We supply independent garages and tyre shops, and their customers now bring in more low cars than our present jacks can get under.
We need a floor jack that one person can roll under a car, raise by hand and put away after the job.

1. Rated load: 3,000 kg, anywhere in the lift, also when the car rests on one edge of the saddle.
2. Saddle height: 110 mm or less when lowered, and at least 350 mm when raised.
3. Some jacking points lie in round recesses 60 mm across and 12 mm deep. Whatever touches the car must enter them.
4. The saddle stays within 3 degrees of level through the whole lift.
5. Effort at rated load: 400 N or less at the middle of the handle's grip, and no more than 110 full strokes from bottom to top.
6. It must refuse to lift more than 130% of its rated load.
7. Raising and lowering are both worked from outside the car, with no separate tool. The jack comes down when released, also when empty.
8. Body: no more than 620 mm long and 280 mm wide, with any swivelling part in its worst position. The handle comes off for storage and is no longer than 620 mm.
9. Mass: 14 kg or less, because one person carries it.
10. Use: concrete floors in unheated workshops, with water, brake dust and road salt off the cars.
11. Volume: 50,000 a year.
12. The maker is a pressing, casting and machining works. Its strip dies take steel up to 8 mm thick.

# The design

**Getting 3 t up from 110 mm**

The load is 29.4 kN, and the saddle needs at least 240 mm of travel from a height of 110 mm. A ram standing under the saddle would need three or more telescoping stages, since each is shorter than 110 mm. I lay a single ram flat and let it push the short leg of a bell crank, whose long leg carries the saddle.

The arm is 243 mm long and swings 88 degrees, which gives 295 mm of travel. A 180 mm arm over the same swing would give 219 mm, which is too little. The extra height costs ram force and weight.

The saddle starts 234.5 mm ahead of the pivot and ends 71 mm ahead. The front axle stands at 288 mm and the castors at 170 mm behind, so the load always lies between the wheels. Because the saddle moves rearward as it rises, the jack must roll under load. It gets cast-iron front wheels and bought castors. Near the top each castor bears about 7 kN, and they are rated at 1,200 kg.

**The first millimetre is the worst**

The ram acts 63 mm below the pivot when lowered, so it pushes with 29.4 × 234.5 / 63 = 109 kN. At the top this falls to 56 kN. A 45 mm bore needs 69 MPa; a 40 mm bore would need 87.

The plunger is settled by two limits that pull apart. At 10 mm diameter and 19.8 mm stroke, a full 92 mm of ram takes 94 strokes. The plunger's 5.4 kN acts 26.8 mm from the fulcrum at most, and the hand 480 mm, so the effort is 302 N before friction. A 12 mm plunger would need 435 N, and a 9 mm one 116 strokes.

**Keeping the saddle level**

A saddle fixed to the arm would tip by 88 degrees. Two links beside the arm make a parallelogram with it, the carrier and the frame. The links' line lies only 14.5 mm from the arm's line when lowered, so play matters. The pins and pivot have 1.15 mm in all, or ±2.3 degrees. At the top the distance is 31 mm and the tilt about ±1 degree.

With 3 t on one edge of the saddle, about 20 mm off centre, each link takes 29.4 × 20 / 14.5 / 2 = 20 kN. A link of 10 × 18 mm buckles at 53 kN; at 8 mm thick it would buckle at 27, which is too close. Ten millimetres is more than the dies take, so the links are cut by laser and drilled.

**A frame that holds the ram's reaction**

The ram pushes back on the rear spindle while the arm pushes forward on the pivot, and two side plates hold them together. The plates are 5 mm S460MC, pressed with a raised panel and with edges turned outward. Alone they are too thin at the shafts, so 8 mm doublers of the same steel are welded in at the rear and 6 mm ones of S355 in front. The spindle then bears over 11.4 mm a side: 54.7 kN / (11.4 × 17.8) = 270 MPa. At 150% of the rated load this becomes 405 MPa, which would leave a lasting set in S355; S460MC is dearer, but yields at 460. Behind each spindle hole 15 mm of metal is left. At 150% it shears with 82 kN / (2 × 15 × 11.4) = 240 MPa, against a shear yield of 266; with 11.5 mm left it would be 313. The doublers run on along the plates' lower and upper edges, where bending is greatest.

The lower edge's lip stops short of the castors and the front wheels. At its rear end the plate's edge is pulled with 54.7 kN / 511 mm² + 906 N·m × 37 mm / 356,000 mm⁴ = 201 MPa, and the corner there multiplies this. I estimate 2.5 times for a 2.5 mm radius, or 500 MPa, and twice for 6 mm, or 400. So the lip runs out in a 6 mm radius at both ends, and the plate's edge slopes to it without a step. The front end is pulled less.

The arm has two 8 mm cheeks, a bent 5 mm back and a pivot tube, all S355 and welded. Pin holes in frame, arm and carrier are drilled after welding, so that they line up.

**Oil in a small space**

The hydraulic unit rocks on the rear spindle, because the crank pin moves in an arc. Its base is ductile iron, sand cast, with straight drillings closed by plugs or by balls under set screws. The cylinder is 42CrMo4 with a 5 mm wall, hardened and honed.

The space round the rod is joined to the reservoir. A full lift then draws only the rod's 45 cm³ from store, against 146 if that space stood empty. This lets the reservoir be a 70 mm tube round the cylinder.

The inlet and outlet balls sit one above the other in a single bore. The overload ball closes a 2 mm seat under 261 N, and so opens at 83 MPa.

**One handle for both jobs**

The lever is a 20 × 3 mm S355 tube, 513 mm long with its grip. At 400 N it bends with 169 N·m where it rests on the bridge across the socket, or about 283 MPa against a yield of 355. A pip, welded on where the tube is pulled hardest, locks it in a bayonet slot; the life of that weld has to be worked out. Pulled out, its notched end turns the release screw, which points rearward and 40 degrees up, clear of the car. A rocking link under the socket's fulcrum lets the plunger move straight. Two return springs pull the ram home with 92 N when lowered and 306 N when raised.

**Making 50,000 a year**

- Plates, doublers, cheeks, socket and cover are blanked and pressed. Holes need webs of at least one thickness, or are drilled later.
- Most solid shafts and pins are cold headed with rolled threads and grooves, so their steps have no deep undercuts.
- Saddle and top nut are forged, with draft.
- The carry handle is moulded in glass-filled nylon.
- Seals, balls, castors, circlips, clevis pins and fasteners are bought in standard sizes.
- Frame and lever are powder coated; most pins and shafts are zinc plated.

**Putting it together**

Weld, drill and coat the plates, arm and carrier. Fit the valves to the base. Push the sealed ram into the cylinder from the rear, screw the cylinder into the base, then add reservoir and top nut. Add plunger, socket and release screw, and fill with oil. Pin carrier, arm and ram together and hook on the springs. Set this linkage between the plates and tighten the frame. Cover, carry handle, wheels and castors follow, then a load test.

**Check against the brief**

1. 3,000 kg: to be tested. The sums above hold at rated load, and at 150% the spindle's bearing pressure of 405 MPa stays under the 460 MPa at which the plates and rear doublers yield. Bending of the arm, pins and shafts is still to be calculated.
2. Height: met, 99.5 mm lowered and 395 mm raised.
3. Recess: met. The seat is 54 mm across, and the teeth stand 18 mm above the carrier.
4. Level: to be tested. Play gives ±2.3 degrees at worst. With the load on one edge each link also gives by 20 kN × 243 mm / (180 mm² × 210 GPa) = 0.13 mm, or 0.5 degrees more, and the links' studs and front pin bend too. That leaves 0.2 degrees, or 0.05 mm, for this and for hole spacing, so the pins must fit more closely.
5. Effort and strokes: met by calculation, with 302 N before friction, about 325 N with an estimated 74 MPa, and 94 strokes, with room to lose 14% of each to valves and oil.
6. Overload: met only near the bottom, where the valve stops the pump at 121% before friction. Missed higher up: at the top the same pressure would lift more than twice the rated load. A cam on the arm must ease the overload spring as the saddle rises, down to 1.2 × 56 kN / 1,590 mm² = 42 MPa at the top, which leaves room for scatter in the spring. Its curve and its rod to the valve have to be worked out, and add weight.
7. Control from outside: met at the sills, as the hand stays over 600 mm behind the saddle. Lowering when empty: to be tested, because seal drag works against the springs. If it sticks, they must be stronger.
8. Size: met. The body is 562 mm long, and 246 mm wide with the castors turned out. The lever is 513 mm.
9. Mass: missed. The estimate is 19.0 kg, because frame, arm and cylinder are sized for 3 t in common steels. I keep the strength. I ask the buyer: will 19.0 kg do, plus what the overload cam and its rod add, or should the rated load come down instead?
10. Corrosion: to be tested once the ram and plunger, now bare steel, are chromed, the ram has a wiper, and the blackened shafts, pins and springs are plated.
11. Volume: the processes suit it; not costed.
12. Dies: met, with the laser-cut links and the 16 mm carrier pad, to be cut from bar, as the exceptions. Laser work, forging, cold heading, sintering, spring winding and moulding must be bought in.

Another weak spot is the ram, which is guided over only 30 mm at full stroke, or 1.2 rod diameters. It is pinned at its nose and the force has halved by then, but seal and guide wear need watching in a life test. The same test must cover the corners where the lips on the plates' lower edges end, because there repeated full loads are likely to start the first cracks. Their 400 MPa is an estimate, and at 150% load they yield locally. Before release I must ask the buyer how many lifts to expect, work out the corners' life, and enlarge the radius if it falls short. Also, 3 t left on the fully lowered saddle can press the arm onto the thin rod that spaces the plates at the nose, and bow it, with no harm to the lift; the lip below leaves the rod no room to sit lower, so the arm cheeks' lower edges must be cut back there to clear it under load.

The overload cam isn't in the model that follows yet. I won't release the jack until the overload valve is put right; the weight waits for the buyer.

design.py (build123d, millimetres) builds the pieces and their assembly, and ends with product, the parts list, where each made piece names the folder of its shop programs. Its other words: bodies: what moves as one, the first standing still; joins: how the copies of a body hold; joints: a tree, each at 0 in the pose drawn; stops: copies that meet at the end of a range; loops: pins that close a linkage; rolls: how it runs on the floor; springs: their two ends; order: each copy with the way it comes from, and how far; show: about six seconds of the product at work; comes_out: pulls right out; along: threaded on before the wire is fixed; carries: the load of its use; yearly: how many are made in a year; spec: the ratings, loads, sizes and flows of such a product; unit: two parts of one bought reducer or screw. Part 1 of 3:

FILE: design.py
"""Low-profile hydraulic trolley jack, 3 t, lowered. x points to the nose, and x = 0 is the arm's pivot."""
import math

from build123d import *


# ---- Axes across the jack, as (x, z)
PIVOT = Vector(0, 106)
STUD = Vector(26, 84)
AXLE = Vector(288, 33)
SPINDLE = Vector(-217, 43)
TIE = Vector(-82, 105)
NOSE = Vector(208.5, 19)
TIP = Vector(234.5, 43)  # arm's tip pin
CRANK = Vector(-28, 43)  # ram's cross pin
TOE = TIP + STUD - PIVOT  # the link pin closes the parallelogram
PLAY, PIN_PLAY, FIT = 0.2, 0.15, 0.1  # off the frame's shafts, off the pins that carry circlips, and on the holes for clevis pins
GAP = 0.6  # side play between welded pieces

# ---- Side plates. Under 3 t the ram pushes with up to 109 kN before friction, and the front axle bears up to 26.5 kN
HALF = 60  # to a plate's inner face
PLATE_T = 5
OUTSIDE = HALF + PLATE_T
PLATE_REAR, PLATE_FRONT = -241, 309  # leaves 15 mm behind the spindle's holes, against tearing out
PEAK, SLOPE = Vector(-17, 127), 11.5
FLANGE_H, FLANGE_R, FLANGE_END = 20, 5, 268.5
FLANGE_LINE = [(320, 78), (45, 83, 105), (-1, 150)]
LIP_Z, LIP_FROM, LIP_TO, RELIEF = 10.5, -111, 248, 6  # the lip runs out in this radius at both ends
PANEL = [(-124, 23.5, 22), (253, 23.5, 14), (253, 60, 13), (-11.5, 69, 34), (-21, 108, 12), (-80, 96.5, 200), (-141, 68, 26)]
PANEL_H, PANEL_SLOPE = 5, 45
JOURNAL_D, STUD_D, STUD_COLLAR, TIE_HOLE, NOSE_END_D, CLIP_HOLE = 16, 22, 24, 9, 7, 4.2
SPINDLE_D, SPINDLE_END, PIVOT_D, PIVOT_END = 24, 18, 30, 25  # both shafts' ends pass through doubler and plate
SPINDLE_SET_BACK = 0.8  # its step ends inside the plate, so that the nut clamps plate and doubler at their thinnest
PIVOT_BORE, PIVOT_BOLT_L = 14, 180  # the pivot shaft is hollow, and a bolt runs through it
PIVOT_FACE = OUTSIDE + 0.6  # its ends stand proud of plate and doubler at their thickest, so that the sleeves seat on them
REAR_DOUBLER_T, FRONT_DOUBLER_T = 8, 6  # doublers share the shafts' load, and run on along the plate's lower and upper edge
REAR_DOUBLER = [(PLATE_REAR, 18.5, 19), (-140, 18.5, 20), (-114, 22.5, 8), (-98, 13, 10), (140, 13, 4), (140, 22, 4), (-90, 23, 60), (-125, 35, 60), (-205, 66, 20), (PLATE_REAR, 66, 14)]
WELD_HOLE = (Vector(-182, 38), 20)  # the rear doubler is welded round this hole too
FRONT_DOUBLER = [(-21, 126.5, 18), (12, 126.5, 6), (46, 80, 95), (160, 77.5, 3), (160, 69, 3), (20, 64, 20), (-21, 94, 20)]
TIE_D, TIE_THREAD = 14, 15
NOSE_D = 9

# ---- Wheels and castors
WHEEL_D, WHEEL_W, WHEEL_HUB, WHEEL_BORE, WHEEL_DISH = 2 * AXLE.Y, 29, 12, 22, 55
WHEEL_BOSS, WHEEL_WEB, WHEEL_PARTING = 28, 10.5, 9
BUSH_L = WHEEL_HUB + 1
AXLE_D = 19
CASTOR_X, CASTOR_OUT, CASTOR_D, CASTOR_W, CASTOR_TRAIL, CASTOR_LEG = -170, 29.5, 39, 20, 8, 4  # each bears up to 750 kg
BRACKET_TOP, BRACKET_T, BRACKET_R, BRACKET_ROOT, BRACKET_DRAFT = 58.5, 4, 21.5, 29, 6
BRACKET_SKIRT, BRACKET_DEPTH, BRACKET_BEND, BRACKET_HOLE = 11, 30, 4, 8.5

# ---- Cover and carry handle
COVER_FROM, COVER_L, COVER_T, COVER_R = 117, 97, 0.6, 1  # it starts COVER_FROM down the slope
TAB_W, TAB_H, TAB_R, TAB_RELIEF = 21, 11.5, 2.5, (4, 3)
DIMPLE_D, DIMPLE_H, DIMPLE_DOWN = 3, 0.5, 7.8
COVER_EDGE = OUTSIDE - 0.5
DIMPLES = (6.5, COVER_L - TAB_W + 6.5)
COVER_HALF, COVER_LIFT = OUTSIDE, COVER_R  # it rests on its bends, and its tabs lie against the plates
HANDLE_H, HANDLE_T, HANDLE_LEAN, HANDLE_WIDTHS, HANDLE_RIB = 68, 4, 8, (22.5, 7), 10
EYE_D, EYE_T, EYE_WEB, EYE_RECESS = 29.5, 8, 3, 24.6  # the recess takes an ISO 7089 M12 washer
SLEEVE_FLANGE = (29, 2)  # holds the plate on the pivot shaft
HANDLE_HALF = PIVOT_FACE + SLEEVE_FLANGE[1]
EYE_HOLE, SHIM, WAVE_WASHER = 17.2, (17, 24, 1), (17.2, 24, 0.25, 0.9)  # bore, outside, sheet and working height
SLEEVE_L = SLEEVE_FLANGE[1] + EYE_WEB + SHIM[2] + WAVE_WASHER[3]  # the nut clamps the sleeve, and not the plastic

# ---- Arm and saddle
ARM_HALF, CHEEK_T = 22, 8
ARM_OUT = ARM_HALF + CHEEK_T
CHEEK_RIM = ((PIVOT - (1.5, 0.5), 25.5), (CRANK, 22), (Vector(-25, 29), 17), (Vector(95, 27), 16), (TIP + (2, 1), 16), (Vector(200, 75), 10))  # centres and radii
CHEEK_NOSE = [(208, 64.5, 8), (260, 55.5)]  # it dips under the carrier's pad
CHEEK_HOLES = ((Vector(48, 60), 28), (Vector(140, 54), 24), (Vector(176, 52), 22))  # they lighten it along its neutral line
BACK_KNEE, BACK_R, BACK_T = Vector(58, 84) - PIVOT, 80, 5
BACK_LEGS = ((58, 140.3), (145, -3))  # length and direction from the knee; the rear leg ends on the hub
BACK_W = 2 * ARM_HALF
HUB_D, HUB_L, OIL_HOLE = 40, 2 * (HALF - FRONT_DOUBLER_T - GAP), 3  # one tube through both cheeks
CROSS_PIN_D, TIP_PIN_D, LINK_PIN_D = 32, 16, 16
CARRIER_T, CARRIER_TOP, CARRIER_PAD = 8, 38.5, (45, 74, 16)  # the carrier straddles the arm
CARRIER_HALF = ARM_OUT + GAP
CARRIER_OUT = CARRIER_HALF + CARRIER_T
CARRIER_EYE, CARRIER_TOE = 15, 14
LINK_T, LINK_W, LINK_EYE, LINK_WASHER = 10, 18, 25, (16, 24, 3)  # 3 t on one tooth of the saddle load each link with up to 20 kN
LINK_IN = CARRIER_OUT + LINK_WASHER[2] + 2 * PLAY
CUP_T, CUP_R, CUP_H, SEAT_D = 3, 4.5, 14, 54
SADDLE_D, SADDLE_H, SADDLE_T, SADDLE_DRAFT = 47, 15, 5, 5
TOOTH_W, TOOTH_H, SADDLE_TURN = 20, 3, -27  # the notches' floors stand above the seat's rim
SADDLE_WASHER = (8, 14, 1)  # DIN 988, thin enough to leave the cross hole of the saddle's pin clear
# DIN 471 circlips 16 and 32, by the pin's hole: groove diameter, groove width, ring thickness, ring width, lug, land beyond the groove
CIRCLIPS = {16: (15.2, 1.1, 1, 2.2, 3.7, 1.7), 32: (30.3, 1.6, 1.5, 3.6, 5.2, 2.6)}
CLIP_PLAY = 0.3  # between a circlip and what it holds
TIP_CLIP_PLAY = 0.1  # the tip pin floats less, because the links pass its ends as the arm comes down

# ---- Hydraulic unit
BORE, RAM_D, STROKE = 45, 25, 92  # the room round the rod is part of the reservoir, so a full lift draws only the rod's 45 cm3
CYLINDER_D, CYLINDER_THREAD, FINE = 55, 52, 1.5  # M52 x 1.5 at both ends
CYLINDER_THREADS, CYLINDER_NOTCH = (27, 14), (8, 2.5)  # four notches take the claw spanner, and let the oil round the rod in and out
SHELL_D, SHELL_T, FILLER_X, FILLER_D = 70, 1.2, 80.5, 7  # the unit takes 170 cm3 of oil with the ram home, and the plug shuts a cushion of air in above it
FLOOR, SHOULDER, SPIGOT_L = 49, 69, 6.5
DRUM_D, DRUM_REAR, NECK_D, NECK_REAR = 73, 59, 61, 41
SPIGOT_D, SPIGOT_END = SHELL_D - 2 * SHELL_T - 0.1, SHOULDER + SPIGOT_L
SHELL_RING, SHELL_GROOVE = (65, 1.8), (2, 4.6)  # O-rings are (bore, cord), to ISO 3601; its groove, from the shoulder
SEAT_RING, SEAT_DEPTH = (45, 1.5), 1.15  # the cylinder's end squeezes it as it meets the ledge
PISTON_L, PISTON_GROOVE = 16, (3.3, 11)  # a land on each side of the groove bears in the bore; the cup is stretched over the rear one
PISTON_CUP, BACK_UP = (35, BORE, 6), 1.5  # U-cups are (bore, outside, height)
ROD_RING, ROD_GROOVE, ROD_GROOVE_D = (25, 2.5), (16, 19.15), 29.3
RAM_END = (CRANK - SPINDLE).length - FLOOR  # the cross pin's axis, along the ram
RAM_SEAT, RAM_NOSE_D, RAM_PIN = 11.5, 10, (4, 30, 4)  # the seat's distance behind that axis; a spring pin's size, and its distance
NUT_DEPTH, NUT_FLOOR, NUT_H, NUT_AF, THREAD_RELIEF = 6.5, 8, 22, 36, 3
NUT_X = FLOOR + PISTON_L + STROKE - NUT_DEPTH  # the piston stops on the nut, and the overload valve opens
VENT_D, VENT_R, VENT_GROOVE = 3.5, 29, 56.5  # four holes join the cylinder's notches to the reservoir
CYLINDER_X = FLOOR + SEAT_DEPTH
CYLINDER_L = NUT_X + NUT_DEPTH - 0.5 - CYLINDER_X
BOSS_D, BOSS_HALF = 34, HALF - REAR_DOUBLER_T - GAP
BLOCK_TOP, BLOCK_BOTTOM, BLOCK_HALF, WAIST, WING_HALF, KEEL_BOTTOM, DRAFT = 13, -24, 36, 34, 49, -32.5, 1.5
PUMP_X, PUMP_D, PUMP_TOP, PUMP_BOSS, PUMP_GALLERY, PUMP_MOUTH = 24, 10, 41, 19, -8, 12
CHECK_Y, CHECK_FACE, OUTLET_Y, OUTLET_Z, SUCTION_Z = 17.5, 16.5, 16, -0.8, -27.3
OVERLOAD_Y, OVERLOAD_FACE, ADJUSTER_L = -29.5, 43, 10
RELEASE_X, RELEASE_Y, RELEASE_RISE, RELEASE_TOP, VALVE_BOSS, STEM_D = 42, 33.5, 40, 39, 20, 8  # the release screw points to the rear and up, clear of the car
PORTS = (((10, SUCTION_Z), (PUMP_X, CHECK_Y)), ((28, 7.5), (35.5, 32.5)), ((-29.2, 1.5), (PUMP_X + 2, -29.2)))  # mouth (y, z) and inner end (x, y): suction, release, overload
PLUG_D, PLUG_L, PLUG_HEAD, PLUG_RING, SPOT_D = 12, 14, 3, (12.2, 16, 1.5), 16.5  # M12 x 1.5 on DIN 7603 rings: 50 N m clamp with 21 kN, and the oil lifts with 10
PLUG_CORE, PORT_D = PLUG_D - FINE, 4
GALLERY_D, GALLERY_BALL, GALLERY_MOUTH = 3.5, 4.5, dict(d=5, depth=11.4, tap=6, tap_depth=9.8)  # an M6 set screw shuts each gallery with a ball
OUTLET_DEPTH, INLET_DEPTH, RELEASE_DEPTH, OVERLOAD_DEPTH = 19.5, 27.5, 33, 43.7
OUTLET_SEAT, INLET_SEAT, RELEASE_SEAT, OVERLOAD_SEAT = 6.5, 3.5, 3, 2
SMALL_BALL, LARGE_BALL, OVERLOAD_BALL = 5, 8, 3
FOOT, RIB_T, FOOT_PIN = Vector(49.5, 39), 14.5, 20  # the rocking link's lower pin stands under the fulcrum, so that the plunger is pushed straight
ANCHORS, ANCHOR_D, ANCHOR_L, ANCHOR_OUT, SPRING_Y = (Vector(41, -17), Vector(0, -8.5)), 5, 20, 45, 43.2  # ISO 8746 grooved pins on base and cross pin, low enough for the springs to pass under the links' eyes
# Wound with 35 N of initial tension: its free length is where the force would fall to nothing. The pair pulls with 90 N when lowered and 305 N at the top; the arm's weight adds 90
RETURN_SPRING = dict(wire=2.1, outer=16.5, active_coils=57, free_length=116)
OVERLOAD_SPRING = dict(wire=2, outer=10, active_coils=5, free_length=22.1, fitted_length=18)  # 261 N: it opens at 830 bar
PLUNGER_CUP, PLUNGER_NUB, PLUNGER_GROOVE, PLUNGER_SHANK, PLUNGER_HEAD, PLUNGER_PIN = (5, PUMP_D, 4), 6.5, (1.3, 5.6), 45, 14, 50.5
STEM_RING, STEM_GROOVE, RELEASE_THREAD, RELEASE_L, KEY_D, KEY_L, KEY_AT = (5, 1.8), (5, 7.4), (17, 34), 42.5, 4, 20, 38.5

# ---- Lever and socket: x runs from the plunger's pin
PIN_D, FULCRUM, LONG_PIN, SHORT_PIN = 8, Vector(26, 6.5), 32, 30  # ISO 2341 clevis pins
LEVER_D, LEVER_T, LEVER_L, LEVER_Z, LEVER_TIP, LEVER_CHAMFER = 20, 3, 510, 17.5, 8.5, 1.5
KEY_SLOT = (4.5, 7)  # takes the release screw's cross pin
PIP_D, PIP_OUT, PIP_X, PIP_LEAN, PIP_TURN = 3, 5, -34, 20, 38
SOCKET_T, SOCKET_HALF, SOCKET_REAR, SOCKET_NOTCH, SOCKET_NOSE, SOCKET_EAR = 3, 10.3, -41.5, 29, 44.5, 4.5
SOCKET_R = SOCKET_HALF - SOCKET_T / 2
SOCKET_BEND = LEVER_Z + SOCKET_T / 2  # where the legs start to curve
SOCKET_SIDE = [(SOCKET_REAR, -6, 3), (-18, -6, 6), (-8, -8.5, 6), (28, -8.5, 10), (53, 1.5, 3), (53, 7, 2.5), (SOCKET_NOSE, 7, 1.5)]
CROWN = ((7, 10), (12, 23), (17, 37), (22, 50))  # x and half angle of the cut that lowers the crown
NOTCH_ANGLE, EAR_ANGLE, BAYONET_W, BAYONET = 87, 72, 4, (3, 46, 74)  # angles from the top; the slot stays in one bend
PINCH_AT, PINCH, PINCH_H = (-27, 4), (15, 7, 1.5), 3  # the dimples are closed all round
BRIDGE, BRIDGE_R = (PINCH[0], 2 * (SOCKET_HALF - PINCH_H), 8), 3  # welded between the dimples, it ties the legs, and its round edge leads the lever in
ROCKER_T, ROCKER_R, ROCKER_EYE, ROCKER_WEB = 3, 3, 16, (4, 14)
ROCKER_HALF = SOCKET_HALF - 2 * PLAY - ROCKER_T
ROCKER = Vector(PUMP_X, PLUNGER_PIN) + FULCRUM - FOOT
GRIP_L, GRIP_D, GRIP_END, GRIP_RIBS, GRIP_PITCH, GRIP_FIRST = 102, 22.6, 3, 22, 3, 25

LOW, HIGH = (Align.CENTER, Align.CENTER, Align.MIN), (Align.CENTER, Align.CENTER, Align.MAX)
DRILL_POINT = 1 / math.tan(math.radians(59))


def tan(degrees):
    return math.tan(math.radians(degrees))


def polar(length, degrees):
    return Vector(length, 0).rotate(Axis.Z, degrees)


def outline(corners):
    """A face through corners (x, y) or (x, y, radius)."""
    with BuildSketch() as shape:
        with BuildLine():
            Polyline([c[:2] for c in corners], close=True)
        make_face()
        for x, y, *radius in corners:
            if radius:
                fillet(shape.vertices().sort_by_distance((x, y))[0], radius[0])
    face = shape.face()
    return face if face.normal_at().Z > 0 else -face


def channel(half, depth, t, r):
    """Section of a U that opens downward, with the web's underside at 0."""
    return outline([(-half - t, -depth), (-half - t, t, r + t), (half + t, t, r + t), (half + t, -depth), (half, -depth), (half, 0, r), (-half, 0, r), (-half, -depth)])


def turned(profile):
    """A round piece from its (radius, z) corners."""
    with BuildPart() as piece:
        with BuildSketch(Plane.XZ):
            add(outline(profile))
        revolve(axis=Axis.Z)
    return piece.part


def ring(bore, outer, length):
    return turned([(bore / 2, 0), (outer / 2, 0), (outer / 2, length), (bore / 2, length)])


def both_ends(half):
    """The profile of a pin that is alike at both ends."""
    return [(r, -z) for r, z in reversed(half)] + half


def groove(outer, floor, span):
    return [(outer / 2, span[0]), (floor / 2, span[0]), (floor / 2, span[1]), (outer / 2, span[1])]


def clip_end(d, z):
    """A pin's end, with a circlip groove that starts at z."""
    floor, width, *_, land = CIRCLIPS[d]
    r, end = (d - PIN_PLAY) / 2, z + width + land
    return groove(2 * r, floor, (z, z + width)) + [(r, end - 0.5), (r - 0.5, end), (0, end)]


def nut_end(d, shoulder, end):
    """A shaft's end: shoulder, neck and rolled M12 thread."""
    return [(d / 2, shoulder - 0.8), (d / 2 - 0.8, shoulder), (5.43, shoulder), (5.43, shoulder + 2), (6, shoulder + 2), (6, end - 1), (5, end), (0, end)]


def drilling(at, along, d, depth, tap=0, tap_depth=0, ream=0, angle=118, **_):
    """What a drill, and the tap or reamer after it, take out."""
    r = (ream or d) / 2
    mouth = [(tap / 2, -1), (tap / 2, tap_depth), (r, tap_depth)] if tap else [(r, -1)]
    return Plane(at, z_dir=along) * turned([(0, -1), *mouth, (r, depth), (0, depth + r * tan(90 - angle / 2))])


def seated(chamber, seat, ball):
    """How far the centre of a seated ball lies past the end of its drilled chamber."""
    return (chamber - seat) / 2 * DRILL_POINT - math.sqrt(ball**2 - seat**2) / 2


# ---------------------------------------------------------------- Frame

def on_slope(along, down=0):
    """A point by the plates' rear slope, measured from the rear end of the cover's underside."""
    return PEAK + Vector(along - COVER_FROM, COVER_LIFT - down).rotate(Axis.Z, SLOPE)


PLATE_OUTLINE = [
    (PLATE_REAR, 18.5, 19), (-140, 18.5, 20), (LIP_FROM, 21.5, RELIEF), (LIP_FROM, 0),
    (LIP_TO, 0), (LIP_TO, 22.5, RELIEF), (285, 14, 20), (PLATE_FRONT, 14, 18), (PLATE_FRONT, 43, 20),
    (288, 70.5, 15), (275, 70.5, 8), (FLANGE_END, 67, 2), (FLANGE_END, PEAK.Y), (PEAK.X, PEAK.Y, 30),
    (PLATE_REAR, PEAK.Y - (PEAK.X - PLATE_REAR) * tan(SLOPE), 19)]
PLATE_HOLES = [(PIVOT, PIVOT_END), (SPINDLE, SPINDLE_END), (AXLE, JOURNAL_D), (STUD, STUD_D), (TIE, TIE_HOLE), (NOSE, NOSE_END_D),
               *((on_slope(x, DIMPLE_DOWN), CLIP_HOLE) for x in DIMPLES)]


def plate_form(t):
    """The room outside the plate's surface that lies t from its inner face."""
    with BuildPart() as panel:
        with BuildSketch(Plane.XY.offset(t)):
            add(outline(PANEL))
            offset(amount=(t - PLATE_T) * tan(PANEL_SLOPE / 2))
        extrude(amount=PANEL_H, taper=90 - PANEL_SLOPE)
        fillet(panel.edges().group_by(Axis.Z)[-1], FLANGE_R + t)
    with BuildPart() as form:
        with BuildSketch(Plane.XY.offset(t)):
            add(outline([(PLATE_REAR - 30, LIP_Z), (FLANGE_LINE[0][0], LIP_Z), *FLANGE_LINE, (PLATE_REAR - 30, FLANGE_LINE[-1][1])]))
            offset(amount=-t, kind=Kind.INTERSECTION)
        extrude(amount=PLATE_T + FLANGE_H - t)
        fillet(form.edges().group_by(Axis.Z)[0], FLANGE_R + PLATE_T - t)
        with BuildSketch(Plane.XY.offset(t)):  # the lip stops short of both ends
            for a, b in ((PLATE_REAR - 20, LIP_FROM - RELIEF), (LIP_TO + RELIEF, PLATE_FRONT + 10)):
                add(outline([(a, 0), (b, 0), (b, 22), (a, 22)]))
        extrude(amount=PLATE_T + FLANGE_H - t)
        add(panel.part, mode=Mode.SUBTRACT)
        fillet(form.faces().group_by(Axis.Z)[0][0].inner_wires()[0].edges(), FLANGE_R + PLATE_T - t)
    return form.part


def make_right_side_plate():
    with BuildPart() as plate:
        add(plate_form(0))
        add(plate_form(PLATE_T), mode=Mode.SUBTRACT)
        with BuildSketch():
            add(outline(PLATE_OUTLINE))
            for at, d in PLATE_HOLES:
                with Locations(at):
                    Circle(d / 2, mode=Mode.SUBTRACT)
        extrude(amount=2 * FLANGE_H, both=True, mode=Mode.INTERSECT)
    return plate.part


def make_left_side_plate():
    return make_right_side_plate().mirror(Plane.XY)


def doubler(corners, t, *holes):
    with BuildPart() as piece:
        with BuildSketch():
            add(outline(corners))
            for at, d in holes:
                with Locations(at):
                    Circle(d / 2, mode=Mode.SUBTRACT)
        extrude(amount=t)
    return piece.part


def make_rear_doubler():
    return doubler(REAR_DOUBLER, REAR_DOUBLER_T, (SPINDLE, SPINDLE_END), WELD_HOLE)


def make_front_doubler():
    return doubler(FRONT_DOUBLER, FRONT_DOUBLER_T, (PIVOT, PIVOT_END), (STUD, STUD_COLLAR))


STUD_FACE = LINK_IN + LINK_T + CLIP_PLAY  # the collar seats on the plate, and keeps the link off the doubler
STUD_PROFILE = [(0, -OUTSIDE - 0.8), ((STUD_D - PLAY) / 2 - 0.8, -OUTSIDE - 0.8), ((STUD_D - PLAY) / 2, -OUTSIDE), ((STUD_D - PLAY) / 2, -HALF),
                ((STUD_COLLAR - PLAY) / 2, -HALF), ((STUD_COLLAR - PLAY) / 2, -STUD_FACE), ((LINK_PIN_D - PIN_PLAY) / 2, -STUD_FACE), *clip_end(LINK_PIN_D, CLIP_PLAY - LINK_IN)]
AXLE_PROFILE = both_ends([(AXLE_D / 2, HALF), ((JOURNAL_D - PLAY) / 2, HALF), *nut_end(JOURNAL_D - PLAY, OUTSIDE + BUSH_L - 0.5, OUTSIDE + BUSH_L + 18)])
SPINDLE_PROFILE = both_ends([*(((d - PLAY) / 2, HALF - REAR_DOUBLER_T) for d in (SPINDLE_D, SPINDLE_END)), *nut_end(SPINDLE_END - PLAY, OUTSIDE - SPINDLE_SET_BACK, OUTSIDE + 15.5)])

PIVOT_PROFILE = both_ends([*(((d - PLAY) / 2, HALF - FRONT_DOUBLER_T) for d in (PIVOT_D, PIVOT_END)), ((PIVOT_END - PLAY) / 2, PIVOT_FACE - 1), ((PIVOT_END - PLAY) / 2 - 1, PIVOT_FACE), (PIVOT_BORE / 2, PIVOT_FACE)])
NOSE_PROFILE = both_ends([(NOSE_D / 2, HALF), ((NOSE_END_D - PLAY) / 2, HALF), ((NOSE_END_D - PLAY) / 2, OUTSIDE - 1), (NOSE_END_D / 2 - 1.1, OUTSIDE), (0, OUTSIDE)])
TIE_HOLES = [dict(at=(0, 0, s * HALF), along=(0, 0, -s), d=6.8, depth=TIE_THREAD + 4, tap=8, tap_depth=TIE_THREAD) for s in (-1, 1)]


def make_link_stud():
    return turned(STUD_PROFILE)


def make_front_axle():
    return turned(AXLE_PROFILE)


def make_rear_spindle():
    return turned(SPINDLE_PROFILE)


def make_pivot_shaft():
    return turned(PIVOT_PROFILE)


def make_nose_rod():
    return turned(NOSE_PROFILE)

def make_tie_rod():
    with BuildPart() as rod:
        Cylinder(TIE_D / 2, 2 * HALF)
        add([drilling(**hole) for hole in TIE_HOLES], mode=Mode.SUBTRACT)
    return rod.part


WHEEL_RIM = [(WHEEL_BOSS / 2 + 1.5, WHEEL_WEB), (WHEEL_DISH / 2 - 2, WHEEL_WEB, 4), (WHEEL_DISH / 2, WHEEL_W, 1), (WHEEL_D / 2 - 0.4, WHEEL_W, 1.5),
             (WHEEL_D / 2, WHEEL_PARTING), (WHEEL_D / 2 - 0.2, 0, 1.5)]


def make_front_wheel():
    return turned([(WHEEL_BORE / 2, WHEEL_HUB), (WHEEL_BOSS / 2, WHEEL_HUB), *WHEEL_RIM, (WHEEL_BORE / 2, 0)])


BUSH = (JOURNAL_D, WHEEL_BORE - PLAY, BUSH_L)


def make_wheel_bush():
    return ring(*BUSH)


def bracket_form(t):
    """The bracket's outer shape, less t all round. The castor's stem is at the origin, the plate toward +y."""
    flare = (BRACKET_ROOT - BRACKET_R) / CASTOR_OUT
    with BuildPart() as form:
        with BuildSketch(Plane.XY.offset(-t)):
            add(outline([(s * (BRACKET_ROOT + (y - CASTOR_OUT) * flare), y, *r) for s, y, *r in
                         ((-1, 2 * CASTOR_OUT), (-1, -BRACKET_R, BRACKET_R - 1), (1, -BRACKET_R, BRACKET_R - 1), (1, 2 * CASTOR_OUT))]))
            offset(amount=-t * (1 - tan(BRACKET_DRAFT)), kind=Kind.INTERSECTION)
        extrude(amount=t - BRACKET_DEPTH - 5, taper=-BRACKET_DRAFT)
        fillet(form.edges().group_by(Axis.Z)[-1], BRACKET_BEND + BRACKET_T - t)
    return form.part


def make_castor_bracket():
    with BuildPart() as bracket:
        add(bracket_form(0))
        add(bracket_form(BRACKET_T), mode=Mode.SUBTRACT)
        with BuildSketch(Plane.YZ):  # the skirt deepens to a gusset at the plate
            add(outline([(-CASTOR_OUT, 1), (-CASTOR_OUT, -BRACKET_SKIRT), (4, -BRACKET_SKIRT, 8), (CASTOR_OUT - 5, -BRACKET_DEPTH, 5), (CASTOR_OUT, -BRACKET_DEPTH), (CASTOR_OUT, 1)]))
        extrude(amount=2 * BRACKET_ROOT, both=True, mode=Mode.INTERSECT)
        Hole(BRACKET_HOLE / 2)
    return bracket.part


def make_cover():
    with BuildPart() as cover:
        with BuildSketch(Plane.YZ):
            add(channel(COVER_HALF, TAB_H, COVER_T, COVER_R))
        extrude(amount=COVER_L)
        fillet(cover.edges().filter_by(Axis.Y).group_by(Axis.Z)[0], TAB_R)
        with Locations((COVER_L / 2, COVER_EDGE, 0)):
            Box(COVER_L - 2 * TAB_W, TAB_H, 3 * TAB_H, align=(Align.CENTER, Align.MIN, Align.CENTER), mode=Mode.SUBTRACT)
            with GridLocations(COVER_L - 2 * TAB_W - TAB_RELIEF[0], 0, 2, 1):
                Box(TAB_RELIEF[0], 2 * TAB_RELIEF[1], TAB_H, mode=Mode.SUBTRACT)
        fillet(cover.edges().filter_by(Axis.Y).group_by(Axis.Z)[0].filter_by(lambda e: e.center().Y > 0 and abs(e.center().X - COVER_L / 2) < COVER_L / 2 - TAB_W + 1), TAB_R)
        for inset, mode in ((0, Mode.ADD), (COVER_T, Mode.SUBTRACT)):  # dimples snap into the plates
            with Locations([Location((x, COVER_HALF + inset, -DIMPLE_DOWN), (90, 0, 0)) for x in DIMPLES]):
                Cone(DIMPLE_D / 2 + DIMPLE_H, DIMPLE_D / 2, DIMPLE_H, align=LOW, mode=mode)
        split(bisect_by=Plane.XZ, keep=Keep.BOTTOM)
        mirror(about=Plane.XZ)
    return cover.part


def handle_blank():
    """The carry handle before its eyes are cored; it parts at x = 0."""
    out, top = HANDLE_HALF + HANDLE_T, HANDLE_H
    with BuildPart() as handle:
        for reach, deep in ((HANDLE_WIDTHS[0] / 2, HANDLE_T), (HANDLE_T / 2, HANDLE_T + HANDLE_RIB)):  # strap, and the rib under it
            with BuildSketch(Plane.YZ):
                add(outline([(-out, 0), (-out, top, 17), (out, top, 17), (out, 0), (HANDLE_HALF, 0), (HANDLE_HALF, top - deep, 13), (-HANDLE_HALF, top - deep, 13), (-HANDLE_HALF, 0)]))
            extrude(amount=reach, both=True, taper=1)
        with BuildSketch(Plane.XZ):
            add(outline([(-HANDLE_WIDTHS[0] / 2, 0), (HANDLE_WIDTHS[0] / 2, 0), (HANDLE_WIDTHS[1] / 2, top + 0.1, 2), (-HANDLE_WIDTHS[1] / 2, top + 0.1, 2)]))
        extrude(amount=out + 1, both=True, mode=Mode.INTERSECT)
        with BuildPart(mode=Mode.ADD):
            with BuildSketch(Plane.YZ):
                with GridLocations(2 * HANDLE_HALF + EYE_T, 0, 2, 1):
                    Rectangle(EYE_T, 2 * EYE_D)
            extrude(amount=EYE_D / 2 + 1, both=True, taper=1)
            Cylinder(EYE_D / 2, 3 * out, rotation=(90, 0, 0), mode=Mode.INTERSECT)
    return handle.part


def eye_core():
    """The hole and the nut's recess in the eye on the +y side."""
    return Plane((0, HANDLE_HALF, 0), z_dir=(0, 1, 0)) * turned([(0, -1), (EYE_HOLE / 2, -1), (EYE_HOLE / 2, EYE_WEB), (EYE_RECESS / 2, EYE_WEB), (EYE_RECESS / 2 + 0.5, 25), (0, 25)])


def make_carry_handle():
    with BuildPart() as handle:
        add(handle_blank())
        add([eye_core(), eye_core().mirror(Plane.XZ)], mode=Mode.SUBTRACT)
    return handle.part


SLEEVE_BORE, SLEEVE_STEPS = 12.4, (SLEEVE_FLANGE, (EYE_HOLE - 2 * PLAY, SLEEVE_L))


def make_handle_sleeve():
    with BuildPart() as sleeve:
        add([ring(SLEEVE_BORE, *step) for step in SLEEVE_STEPS])
    return sleeve.part


# ---------------------------------------------------------------- Arm and saddle

def back_line(t):
    """The arm's back, t above its underside, from the pivot."""
    (rear, steep), (front, flat) = BACK_LEGS
    knee = BACK_KNEE + polar(t / math.sin(math.radians(steep - flat) / 2), (steep + flat) / 2)
    a, b = BACK_KNEE + polar(rear, steep) + polar(t, steep - 90), BACK_KNEE + polar(front, flat) + polar(t, flat + 90)
    return [(a.X, a.Y), (knee.X, knee.Y, BACK_R + BACK_T - t), (b.X, b.Y)]


def make_arm_cheek():
    """From the pivot. Its upper edge is flush with the back."""
    start, knee, front = back_line(BACK_T)
    rear, nose = Vector(start) + polar(HUB_D, BACK_LEGS[0][1]), [(x - PIVOT.X, z - PIVOT.Y, *r) for x, z, *r in CHEEK_NOSE]
    with BuildPart() as cheek:
        with BuildSketch():
            for at, r in CHEEK_RIM:
                with Locations(at - PIVOT):
                    Circle(r)
            make_hull()
            add(outline([(rear.X, rear.Y), knee, front, *nose, (nose[-1][0], rear.Y)]), mode=Mode.SUBTRACT)
            for at, d in ((PIVOT, HUB_D), (CRANK, CROSS_PIN_D), (TIP, TIP_PIN_D), *CHEEK_HOLES):
                with Locations(at - PIVOT):
                    Circle(d / 2, mode=Mode.SUBTRACT)
        extrude(amount=CHEEK_T)
    return cheek.part


def make_arm_back():
    with BuildPart() as back:
        with BuildSketch():
            add(outline(back_line(0) + back_line(BACK_T)[::-1]))
        extrude(amount=BACK_W / 2, both=True)
    return back.part


HUB_HOLE = dict(at=(0, HUB_D / 2, HUB_L / 2), along=(0, -1, 0), d=OIL_HOLE, depth=HUB_D / 4)


def make_pivot_hub():
    with BuildPart() as hub:
        add(ring(PIVOT_D, HUB_D, HUB_L))
        add(drilling(**HUB_HOLE), mode=Mode.SUBTRACT)
    return hub.part


CROSS_PIN_PROFILE = both_ends(clip_end(CROSS_PIN_D, ARM_OUT + CLIP_PLAY))
CROSS_PIN_END, CROSS_PIN_R = CROSS_PIN_PROFILE[-1][1], CROSS_PIN_D / 2
CROSS_PIN_SEAT = dict(at=(-CROSS_PIN_R, 0, 0), along=(1, 0, 0), d=RAM_D + 0.5, depth=CROSS_PIN_R - RAM_SEAT, angle=180)  # a flat for the ram's shoulder
CROSS_PIN_HOLES = [  # for the ram's nose, the spring pin, and the springs' anchors
    dict(at=(-CROSS_PIN_R, 0, 0), along=(1, 0, 0), d=RAM_NOSE_D, depth=CROSS_PIN_R + 1.5),
    dict(at=(-RAM_PIN[2], CROSS_PIN_R, 0), along=(0, -1, 0), d=RAM_PIN[0], depth=CROSS_PIN_D + 1),
    *(dict(at=(ANCHORS[1].X, ANCHORS[1].Y, s * CROSS_PIN_END), along=(0, 0, -s), d=ANCHOR_D, depth=CROSS_PIN_END + ANCHOR_L - ANCHOR_OUT) for s in (-1, 1))]
TIP_PIN_PROFILE = both_ends(clip_end(TIP_PIN_D, CARRIER_OUT + TIP_CLIP_PLAY))
LINK_PIN_PROFILE = both_ends(clip_end(LINK_PIN_D, LINK_IN + LINK_T + CLIP_PLAY))


def make_cross_pin():
    with BuildPart() as pin:
        add(turned(CROSS_PIN_PROFILE))
        for hole in (CROSS_PIN_SEAT, *CROSS_PIN_HOLES):
            add(drilling(**hole), mode=Mode.SUBTRACT)
    return pin.part


def make_tip_pin():
    return turned(TIP_PIN_PROFILE)


def make_link_pin():
    return turned(LINK_PIN_PROFILE)


def make_levelling_link():
    length = (TIP - PIVOT).length
    with BuildPart() as link:
        with BuildSketch():
            with Locations((length / 2, 0)):
                Rectangle(length, LINK_W)
            with Locations((0, 0), (length, 0)):
                Circle(LINK_EYE / 2)
            fillet(vertices().filter_by(lambda v: abs(abs(v.Y) - LINK_W / 2) < 0.01), LINK_T)
        extrude(amount=LINK_T)
        with Locations((0, 0), (length, 0)):
            Hole(LINK_PIN_D / 2)
    return link.part


def make_carrier_cheek():
    """From the tip pin."""
    with BuildPart() as cheek:
        with BuildSketch():
            Circle(CARRIER_EYE)
            with Locations(TOE - TIP):
                Circle(CARRIER_TOE)
            with Locations((0, CARRIER_TOP - CARRIER_PAD[2] - CARRIER_T / 2)):
                SlotOverall(CARRIER_PAD[0], CARRIER_T)
            make_hull()
            Circle(TIP_PIN_D / 2, mode=Mode.SUBTRACT)
            with Locations(TOE - TIP):
                Circle(LINK_PIN_D / 2, mode=Mode.SUBTRACT)
        extrude(amount=CARRIER_T)
    return cheek.part


PAD_HOLE = dict(at=(0, 0, 0), along=(0, 0, -1), d=PIN_D + PLAY, depth=CARRIER_PAD[2] + 1)


def make_carrier_pad():
    with BuildPart() as pad:
        Box(*CARRIER_PAD, align=HIGH)
        Hole(PAD_HOLE["d"] / 2)
    return pad.part


def make_saddle_seat():
    hole, rim = (PIN_D + PLAY) / 2, SEAT_D / 2
    return turned([(hole, 0), (rim, 0, CUP_R + CUP_T), (rim, CUP_H), (rim - CUP_T, CUP_H), (rim - CUP_T, CUP_T, CUP_R), (hole, CUP_T)])


SADDLE_HOLE = dict(at=(0, 0, SADDLE_T), along=(0, 0, -1), d=PIN_D + PLAY, depth=SADDLE_T + 1)


def saddle_forging():
    """It parts level with its floor."""
    rim, lean, corner = SADDLE_D / 2, tan(SADDLE_DRAFT), SADDLE_D * 0.38
    top = rim - (SADDLE_H - SADDLE_T) * lean
    with BuildPart() as saddle:
        add(turned([(0, 0), (rim - SADDLE_T * lean, 0, SADDLE_T), (rim, SADDLE_T), (top, SADDLE_H), (top - 3.5, SADDLE_H), (top - 3.5 - (SADDLE_H - SADDLE_T) * lean, SADDLE_T, 3), (0, SADDLE_T)]))
        with BuildSketch(Plane.XZ, Plane.YZ):  # four notches leave four teeth
            add(outline([(TOOTH_W / 2, SADDLE_H - TOOTH_H, 2), (corner, SADDLE_H - TOOTH_H), (corner + 1, SADDLE_H + 1), (TOOTH_W / 2 - 3, SADDLE_H + 1)]))
            mirror(about=Plane.YZ)
        extrude(amount=SADDLE_D, both=True, mode=Mode.SUBTRACT)
    return saddle.part


def make_saddle():
    with BuildPart() as saddle:
        add(saddle_forging())
        Hole(SADDLE_HOLE["d"] / 2)
    return saddle.part


# ---------------------------------------------------------------- Hydraulic unit

UP, DOWN, TO_NEAR, TO_FAR, TO_REAR = (0, 0, 1), (0, 0, -1), (0, -1, 0), (0, 1, 0), (-1, 0, 0)
PLUGGED = dict(d=PLUG_CORE, tap=PLUG_D, pitch=FINE, tap_depth=PLUG_L + 1)
RELEASE_WAY = Vector(TO_REAR).rotate(Axis.Y, RELEASE_RISE)
RELEASE_FACE = Plane(Vector(RELEASE_X, RELEASE_Y, OUTLET_Z) + RELEASE_WAY * RELEASE_TOP, x_dir=TO_NEAR, z_dir=RELEASE_WAY)
CHECK, OVERLOAD = (dict(at=at, along=DOWN) for at in ((PUMP_X, CHECK_Y, CHECK_FACE), (PUMP_X, OVERLOAD_Y, OVERLOAD_FACE)))
RELEASE = dict(at=RELEASE_FACE.origin, along=-RELEASE_WAY)
PLUG_SEATS, SPOT_DEPTH = (CHECK["at"], OVERLOAD["at"]), 1.5
GALLERIES = [dict(at=(PUMP_X, WING_HALF, PUMP_GALLERY), along=TO_NEAR, depth=WING_HALF - 3),  # from between the check balls to the pump
             dict(at=(RELEASE_X, WING_HALF, OUTLET_Z), along=TO_NEAR, depth=WING_HALF - OUTLET_Y + 1),  # from the outlet to the release valve
             dict(at=(PUMP_X, -WING_HALF, PUMP_GALLERY), along=TO_FAR, depth=WING_HALF - 3),  # from the pump to the overload valve
             dict(at=(PUMP_X, OVERLOAD_Y, BLOCK_BOTTOM), along=UP, depth=PUMP_GALLERY - BLOCK_BOTTOM)]  # lets a short drill reach the overload valve's seat
PORT_HOLES = [dict(at=(SPIGOT_END, y, z), along=way.normalized(), d=PORT_D, depth=way.length) for (y, z), end in PORTS for way in [Vector(end) - (SPIGOT_END, y)]]
BASE_HOLES = [
    dict(at=(0, -BOSS_HALF, 0), along=TO_FAR, d=SPINDLE_D - 0.5, depth=2 * BOSS_HALF + 2, ream=SPINDLE_D),
    # check valves: outlet ball above, inlet ball below, suction under both
    CHECK | PLUGGED | dict(depth=OUTLET_DEPTH), CHECK | dict(d=OUTLET_SEAT, depth=INLET_DEPTH), CHECK | dict(d=INLET_SEAT, depth=CHECK_FACE - SUCTION_Z),
    *(gallery | size for gallery in GALLERIES for size in (GALLERY_MOUTH, dict(d=GALLERY_D))),
    dict(at=(PUMP_X, 0, PUMP_TOP), along=DOWN, d=PUMP_D - 0.2, depth=PUMP_TOP - PUMP_GALLERY + 2, ream=PUMP_D),
    dict(at=(FLOOR, OUTLET_Y, OUTLET_Z), along=TO_REAR, d=PORT_D, depth=FLOOR - PUMP_X - 2),  # from the outlet ball to the cylinder
    RELEASE | PLUGGED | dict(depth=17.5, tap_depth=15.2), RELEASE | dict(d=STEM_D - 0.1, depth=RELEASE_DEPTH, ream=STEM_D), RELEASE | dict(d=RELEASE_SEAT, depth=RELEASE_TOP),
    OVERLOAD | PLUGGED | dict(depth=OVERLOAD_DEPTH, tap_depth=30), GALLERIES[3] | dict(d=OVERLOAD_SEAT, depth=OVERLOAD_FACE - OVERLOAD_DEPTH - BLOCK_BOTTOM - 1),
    *PORT_HOLES,
    dict(at=(FOOT.X, -RIB_T / 2, FOOT.Y), along=TO_FAR, d=PIN_D - 0.2, depth=RIB_T + 1, ream=PIN_D),
    *(dict(at=(ANCHORS[0].X, s * WAIST, ANCHORS[0].Y), along=(0, -s, 0), d=ANCHOR_D, depth=WAIST + ANCHOR_L - ANCHOR_OUT) for s in (-1, 1))]
BASE_SPIGOT = [(DRUM_D / 2 + 1, SHOULDER), (SPIGOT_D / 2, SHOULDER), *groove(SPIGOT_D, SHELL_RING[0], [SHOULDER + z for z in SHELL_GROOVE]),
               (SPIGOT_D / 2, SPIGOT_END - 0.8), (SPIGOT_D / 2 - 0.4, SPIGOT_END)]
RING_SEAT = [(SEAT_RING[0] / 2 + SEAT_RING[1], z) for z in (CYLINDER_X, FLOOR)]
BASE_SOCKET = [(CYLINDER_THREAD / 2, SPIGOT_END), *groove(CYLINDER_THREAD, CYLINDER_THREAD + 0.4, (CYLINDER_X + THREAD_RELIEF, CYLINDER_X))[:3], *RING_SEAT, (0, FLOOR)]

BASE_BLOCKS = [  # x from, x to, y from, y to, and how far each reaches from the parting
    (8, DRUM_REAR + 2, -BLOCK_HALF, BLOCK_HALF, BLOCK_TOP),
    (PUMP_X, DRUM_REAR + 2, -WAIST, WAIST, BLOCK_BOTTOM),  # narrower where the return springs pass
    (8, PUMP_X + 9, -WING_HALF, WING_HALF, BLOCK_TOP, BLOCK_BOTTOM),  # wings back the spindle's boss out to its ends, where the ram's reaction enters
    (PUMP_X, RELEASE_X + 7, 0, WING_HALF, 6, -7),  # wing round the release gallery's mouth
    (PUMP_X - 7, DRUM_REAR + 3, 5, CHECK_Y + 7, KEEL_BOTTOM),  # keel round the suction port
    (PUMP_X, DRUM_REAR + 5, -RIB_T / 2 + 1, RIB_T / 2 - 1, PUMP_TOP - 6), (FOOT.X - 9, FOOT.X + 9, -RIB_T / 2, RIB_T / 2, FOOT.Y + 9)]  # rib and lug for the rocking link

def base_casting(stock):
    """The valve base as cast, parted at z = 0, with stock on the faces that are machined."""
    lean, rim, neck = tan(DRAFT), DRUM_D / 2, NECK_D / 2
    with BuildPart() as base:
        for x0, x1, y0, y1, *heights in BASE_BLOCKS:
            for height in heights:
                with BuildPart():
                    with BuildSketch():
                        add(outline([(x0, y0, 4), (x1, y0, 4), (x1, y1, 4), (x0, y1, 4)]))
                    extrude(amount=height, taper=DRAFT)
                    fillet(edges().group_by(Axis.Z)[-1 if height > 0 else 0], 2)
        end, face = BOSS_HALF + stock + BOSS_D / 2 * lean, SPIGOT_END + stock + rim * lean
        Cylinder(BOSS_D / 2, 3 * end, rotation=(90, 0, 0))
        add(Rot(0, 90, 0) * turned([(0, NECK_REAR - 1), (neck, NECK_REAR, 6), (neck, DRUM_REAR - 0.5, 2), (rim, DRUM_REAR, 2), (rim, 2 * face), (0, 2 * face)]))
        with BuildSketch():
            Rectangle(2 * face, 2 * end)
        extrude(amount=DRUM_D, both=True, taper=DRAFT, mode=Mode.INTERSECT)
        for (x, y, top), d, more in (((PUMP_X, 0, PUMP_TOP), PUMP_BOSS, stock), *((seat, VALVE_BOSS, SPOT_DEPTH) for seat in PLUG_SEATS)):
            with Locations((x, y, 0)):
                Cone(d / 2 + top * lean, d / 2 - more * lean, top + more, align=LOW)
        with BuildPart():  # the release valve's boss leans on a web
            with BuildSketch():
                with Locations((RELEASE_X / 2, RELEASE_Y)):
                    Rectangle(RELEASE_X + 6, VALVE_BOSS + 1)
            extrude(amount=RELEASE_TOP, taper=DRAFT)
            with BuildSketch(RELEASE_FACE):
                SlotCenterPoint((0, -VALVE_BOSS), (0, -2), VALVE_BOSS + 4)
            extrude(amount=-2 * RELEASE_TOP, mode=Mode.INTERSECT)
    return base.part


def make_valve_base():
    with BuildPart() as base:
        add(base_casting(0))
        Box(4 * SPIGOT_END, 2 * BOSS_HALF, 2 * DRUM_D, mode=Mode.INTERSECT)
        add(Rot(0, 90, 0) * turned([*BASE_SPIGOT, *BASE_SOCKET, (0, SPIGOT_END + 5), (DRUM_D / 2 + 1, SPIGOT_END + 5)]), mode=Mode.SUBTRACT)
        with Locations(*PLUG_SEATS):
            Cylinder(SPOT_D / 2, PUMP_TOP, align=LOW, mode=Mode.SUBTRACT)
        with Locations((PUMP_X, 0, PUMP_TOP)):  # lead-in for the plunger's cup
            Cone(0, PUMP_MOUTH / 2, PUMP_MOUTH / 2 / tan(30), align=HIGH, mode=Mode.SUBTRACT)
        for hole in BASE_HOLES:
            add(drilling(**hole), mode=Mode.SUBTRACT)
    return base.part


CYLINDER_ENDS = [[(CYLINDER_THREAD / 2 - 1, end), (CYLINDER_THREAD / 2, end + way), (CYLINDER_THREAD / 2, end + way * (length + 2.5)), (CYLINDER_D / 2, end + way * (length + 4))]
                 for end, way, length in zip((0, CYLINDER_L), (1, -1), CYLINDER_THREADS)]
CYLINDER_MOUTH = [(BORE / 2 + 0.3, 0), (BORE / 2, 1)]  # the piston goes in at this end, heel first, and its cup never passes the notches


def make_cylinder():
    with BuildPart() as cylinder:
        add(turned([*CYLINDER_MOUTH[::-1], *CYLINDER_ENDS[0], *CYLINDER_ENDS[1][::-1], (BORE / 2, CYLINDER_L)]))
        with Locations([Location((0, 0, CYLINDER_L), (0, 0, a)) for a in (0, 90)]):
            Box(2 * CYLINDER_D, *CYLINDER_NOTCH, align=HIGH, mode=Mode.SUBTRACT)
    return cylinder.part


SHELL_L = NUT_X - SHOULDER
SHELL_MOUTH = [(SHELL_D / 2 - SHELL_T + 0.4, 0), (SHELL_D / 2 - SHELL_T, 1.2)]  # lead-in for the O-ring
FILLER_HOLE = dict(at=(-SHELL_D / 2, 0, FILLER_X - SHOULDER), along=(1, 0, 0), d=FILLER_D, depth=4)


def make_reservoir():
    with BuildPart() as shell:
        add(turned([(SHELL_D / 2, SHELL_L), (SHELL_D / 2, 0), *SHELL_MOUTH, *((r, SHELL_L - z) for r, z in SHELL_MOUTH[::-1])]))
        add(drilling(**FILLER_HOLE), mode=Mode.SUBTRACT)
    return shell.part


NUT_SPIGOT = [(SPIGOT_D / 2 - 0.4, -SPIGOT_L), (SPIGOT_D / 2, 0.8 - SPIGOT_L), *groove(SPIGOT_D, SHELL_RING[0], [-z for z in SHELL_GROOVE[::-1]]), (SPIGOT_D / 2, 0)]
NUT_GUIDE = RAM_D + 0.1
NUT_INSIDE = [(NUT_GUIDE / 2, NUT_H + 1), *groove(NUT_GUIDE, ROD_GROOVE_D, ROD_GROOVE[::-1]), (NUT_GUIDE / 2, NUT_DEPTH),
              *groove(CYLINDER_THREAD, VENT_GROOVE, (NUT_DEPTH, NUT_DEPTH - THREAD_RELIEF))[1:], (CYLINDER_THREAD / 2, -SPIGOT_L)]
VENTS = [dict(at=polar(VENT_R, a) - (0, 0, SPIGOT_L), along=UP, d=VENT_D, depth=SPIGOT_L + NUT_DEPTH - 1) for a in range(0, 360, 90)]


def nut_forging(length):
    """The top nut as forged, parted at z = 0, with this length behind the parting."""
    rim, face = SHELL_D / 2, NUT_DEPTH + NUT_FLOOR
    with BuildPart() as nut:
        add(turned([(0, -length), (rim - length * tan(4), -length), (rim, 0), (rim - face * tan(4), face, 3), (0, face)]))
        with BuildSketch(Plane.XY.offset(face)):
            RegularPolygon(NUT_AF / 2, 6, major_radius=False)
            fillet(vertices(), 2)
        extrude(amount=NUT_H - face, taper=3.5)
        fillet(nut.faces().filter_by(Plane.XY).sort_by(Axis.Z)[1].inner_wires()[0].edges(), 2)
        fillet(nut.edges().group_by(Axis.Z)[-1], 1)
    return nut.part


def make_top_nut():
    with BuildPart() as nut:
        add(nut_forging(SPIGOT_L))
        add(turned([*NUT_INSIDE, *NUT_SPIGOT, (SHELL_D, 0), (SHELL_D, -2 * SPIGOT_L), (0, -2 * SPIGOT_L), (0, NUT_H + 1)]), mode=Mode.SUBTRACT)
        add([drilling(**hole) for hole in VENTS], mode=Mode.SUBTRACT)
    return nut.part


PISTON_D, ROD_L, RAM_L = BORE - 0.08, RAM_END - RAM_SEAT, RAM_END + 1
PISTON_PROFILE = [(0, 0), (13, 0), (13, 0.8), (PISTON_D / 2 - 0.5, 0.8), (PISTON_D / 2, 1.3), *groove(PISTON_D, PISTON_CUP[0], PISTON_GROOVE), (PISTON_D / 2, PISTON_L)]
ROD_PROFILE = [(RAM_D / 2, PISTON_L), (RAM_D / 2, ROD_L - 2.5), (RAM_D / 2 - 1, ROD_L), (RAM_NOSE_D / 2 - FIT, ROD_L), (RAM_NOSE_D / 2 - FIT, RAM_L - 1), (RAM_NOSE_D / 2 - 1, RAM_L), (0, RAM_L)]
RAM_HOLE = dict(at=(-RAM_NOSE_D / 2, 0, RAM_END - RAM_PIN[2]), along=(1, 0, 0), d=RAM_PIN[0] + 0.5, depth=RAM_NOSE_D + 1)


def make_ram():
    with BuildPart() as ram:
        add(turned(PISTON_PROFILE + ROD_PROFILE))
        add(drilling(**RAM_HOLE), mode=Mode.SUBTRACT)
    return ram.part


PLUNGER_D = PUMP_D - 0.04
PLUNGER_EYE = PLUNGER_SHANK + PLUNGER_PIN - PUMP_TOP
PLUNGER_L = PLUNGER_EYE + PLUNGER_HEAD / 2
PLUNGER_TIP = [(0, 0), (PLUNGER_NUB / 2 - 0.6, 0), (PLUNGER_NUB / 2, 0.6), *groove(PLUNGER_NUB, PLUNGER_CUP[0], PLUNGER_GROOVE)[:3], (PLUNGER_D / 2, PLUNGER_GROOVE[1])]
PLUNGER_TOP = [(PLUNGER_D / 2, PLUNGER_SHANK - 1.5), (PLUNGER_D / 2 + 0.7, PLUNGER_SHANK), (PLUNGER_HEAD / 2, PLUNGER_SHANK), (PLUNGER_HEAD / 2, PLUNGER_L, 6), (0, PLUNGER_L)]
PLUNGER_HOLE = dict(at=(0, -PLUNGER_HEAD / 2, PLUNGER_EYE), along=TO_FAR, d=PIN_D + FIT, depth=PLUNGER_HEAD + 1)


def make_plunger():
    with BuildPart() as plunger:
        add(turned(PLUNGER_TIP + PLUNGER_TOP))
        add(drilling(**PLUNGER_HOLE), mode=Mode.SUBTRACT)
    return plunger.part


RELEASE_PROFILE = [(0, 0), (2.5, 0), (2.5, 2.5), (STEM_D / 2 - 0.05, 4), *groove(STEM_D - 0.1, STEM_RING[0], STEM_GROOVE), (STEM_D / 2 - 0.05, RELEASE_THREAD[0] - 0.5),
                   (PLUG_D / 2 - 1, RELEASE_THREAD[0] - 0.5), (PLUG_D / 2, RELEASE_THREAD[0]), (PLUG_D / 2, RELEASE_L), (0, RELEASE_L)]
KEY_HOLE = dict(at=(-PLUG_D / 2, 0, KEY_AT), along=(1, 0, 0), d=KEY_D, depth=PLUG_D + 1)


def make_release_screw():
    with BuildPart() as screw:
        add(turned(RELEASE_PROFILE))
        add(drilling(**KEY_HOLE), mode=Mode.SUBTRACT)
    return screw.part


PLUG_PROFILE = [(0, -PLUG_L), (PLUG_D / 2 - 1, -PLUG_L), (PLUG_D / 2, 1 - PLUG_L), (PLUG_D / 2, -1.5), (5.51, -1.5), (5.51, 0),
                (PLUG_RING[1] / 2, 0), (PLUG_RING[1] / 2, PLUG_HEAD - 0.5), (PLUG_RING[1] / 2 - 0.5, PLUG_HEAD), (0, PLUG_HEAD)]
PLUG_KEY, PLUG_KEY_DEPTH = 6, 5


def hex_socket(piece, top, af, depth):
    with BuildPart() as screw:
        add(piece)
        with BuildSketch(Plane.XY.offset(top)):
            RegularPolygon(af / 2, 6, major_radius=False)
        extrude(amount=-depth, mode=Mode.SUBTRACT)
    return screw.part


def make_valve_plug():
    return hex_socket(turned(PLUG_PROFILE), PLUG_HEAD, PLUG_KEY, PLUG_KEY_DEPTH)


GUIDE_T = 2
GUIDE_PROFILE = [(0, 0.4), (1.2, 0), (3.7, 0), (4.5, 0.8), (4.5, GUIDE_T), (2.75, GUIDE_T), (2.75, 6), (2.25, 6.5), (0, 6.5)]


def make_spring_guide():
    return turned(GUIDE_PROFILE)


def coil(spring, length):
    return ring(spring["outer"] - 2 * spring["wire"], spring["outer"], length)


def make_overload_spring():
    return coil(OVERLOAD_SPRING, OVERLOAD_SPRING["fitted_length"])


SPRING_ANCHORS = (SPINDLE + ANCHORS[0], CRANK + ANCHORS[1])
SPRING_SPAN = SPRING_ANCHORS[1] - SPRING_ANCHORS[0]
SPRING_HOOK = (ANCHOR_D + RETURN_SPRING["wire"]) / 2  # each hook lies round its anchor
RETURN_SPRING["fitted_length"] = round(SPRING_SPAN.length + 2 * SPRING_HOOK, 1)


def make_return_spring():
    wire, length = RETURN_SPRING["wire"], RETURN_SPRING["fitted_length"]
    r = (RETURN_SPRING["outer"] - wire) / 2
    with BuildPart() as spring:
        add(Pos(0, 0, 2 * r - wire) * coil(RETURN_SPRING, length - 4 * r + 2 * wire))
        with Locations((0, 0, r), (0, 0, length - r)):
            Torus(r, wire / 2, rotation=(90, 0, 0))
        Box(4 * r, 4 * r, length, align=LOW, mode=Mode.INTERSECT)
    return spring.part


def make_filler_plug():
    neck, grip = FILLER_D / 2 + 0.4, -SHELL_T - 0.3
    return turned([(0, 2.5), (6, 2.5, 1), (6, 0), (neck, 0), (neck, grip), (neck + 0.6, grip - 0.6), (neck - 1, -5.5), (1, -5.5), (0.8, 1), (0, 1)])
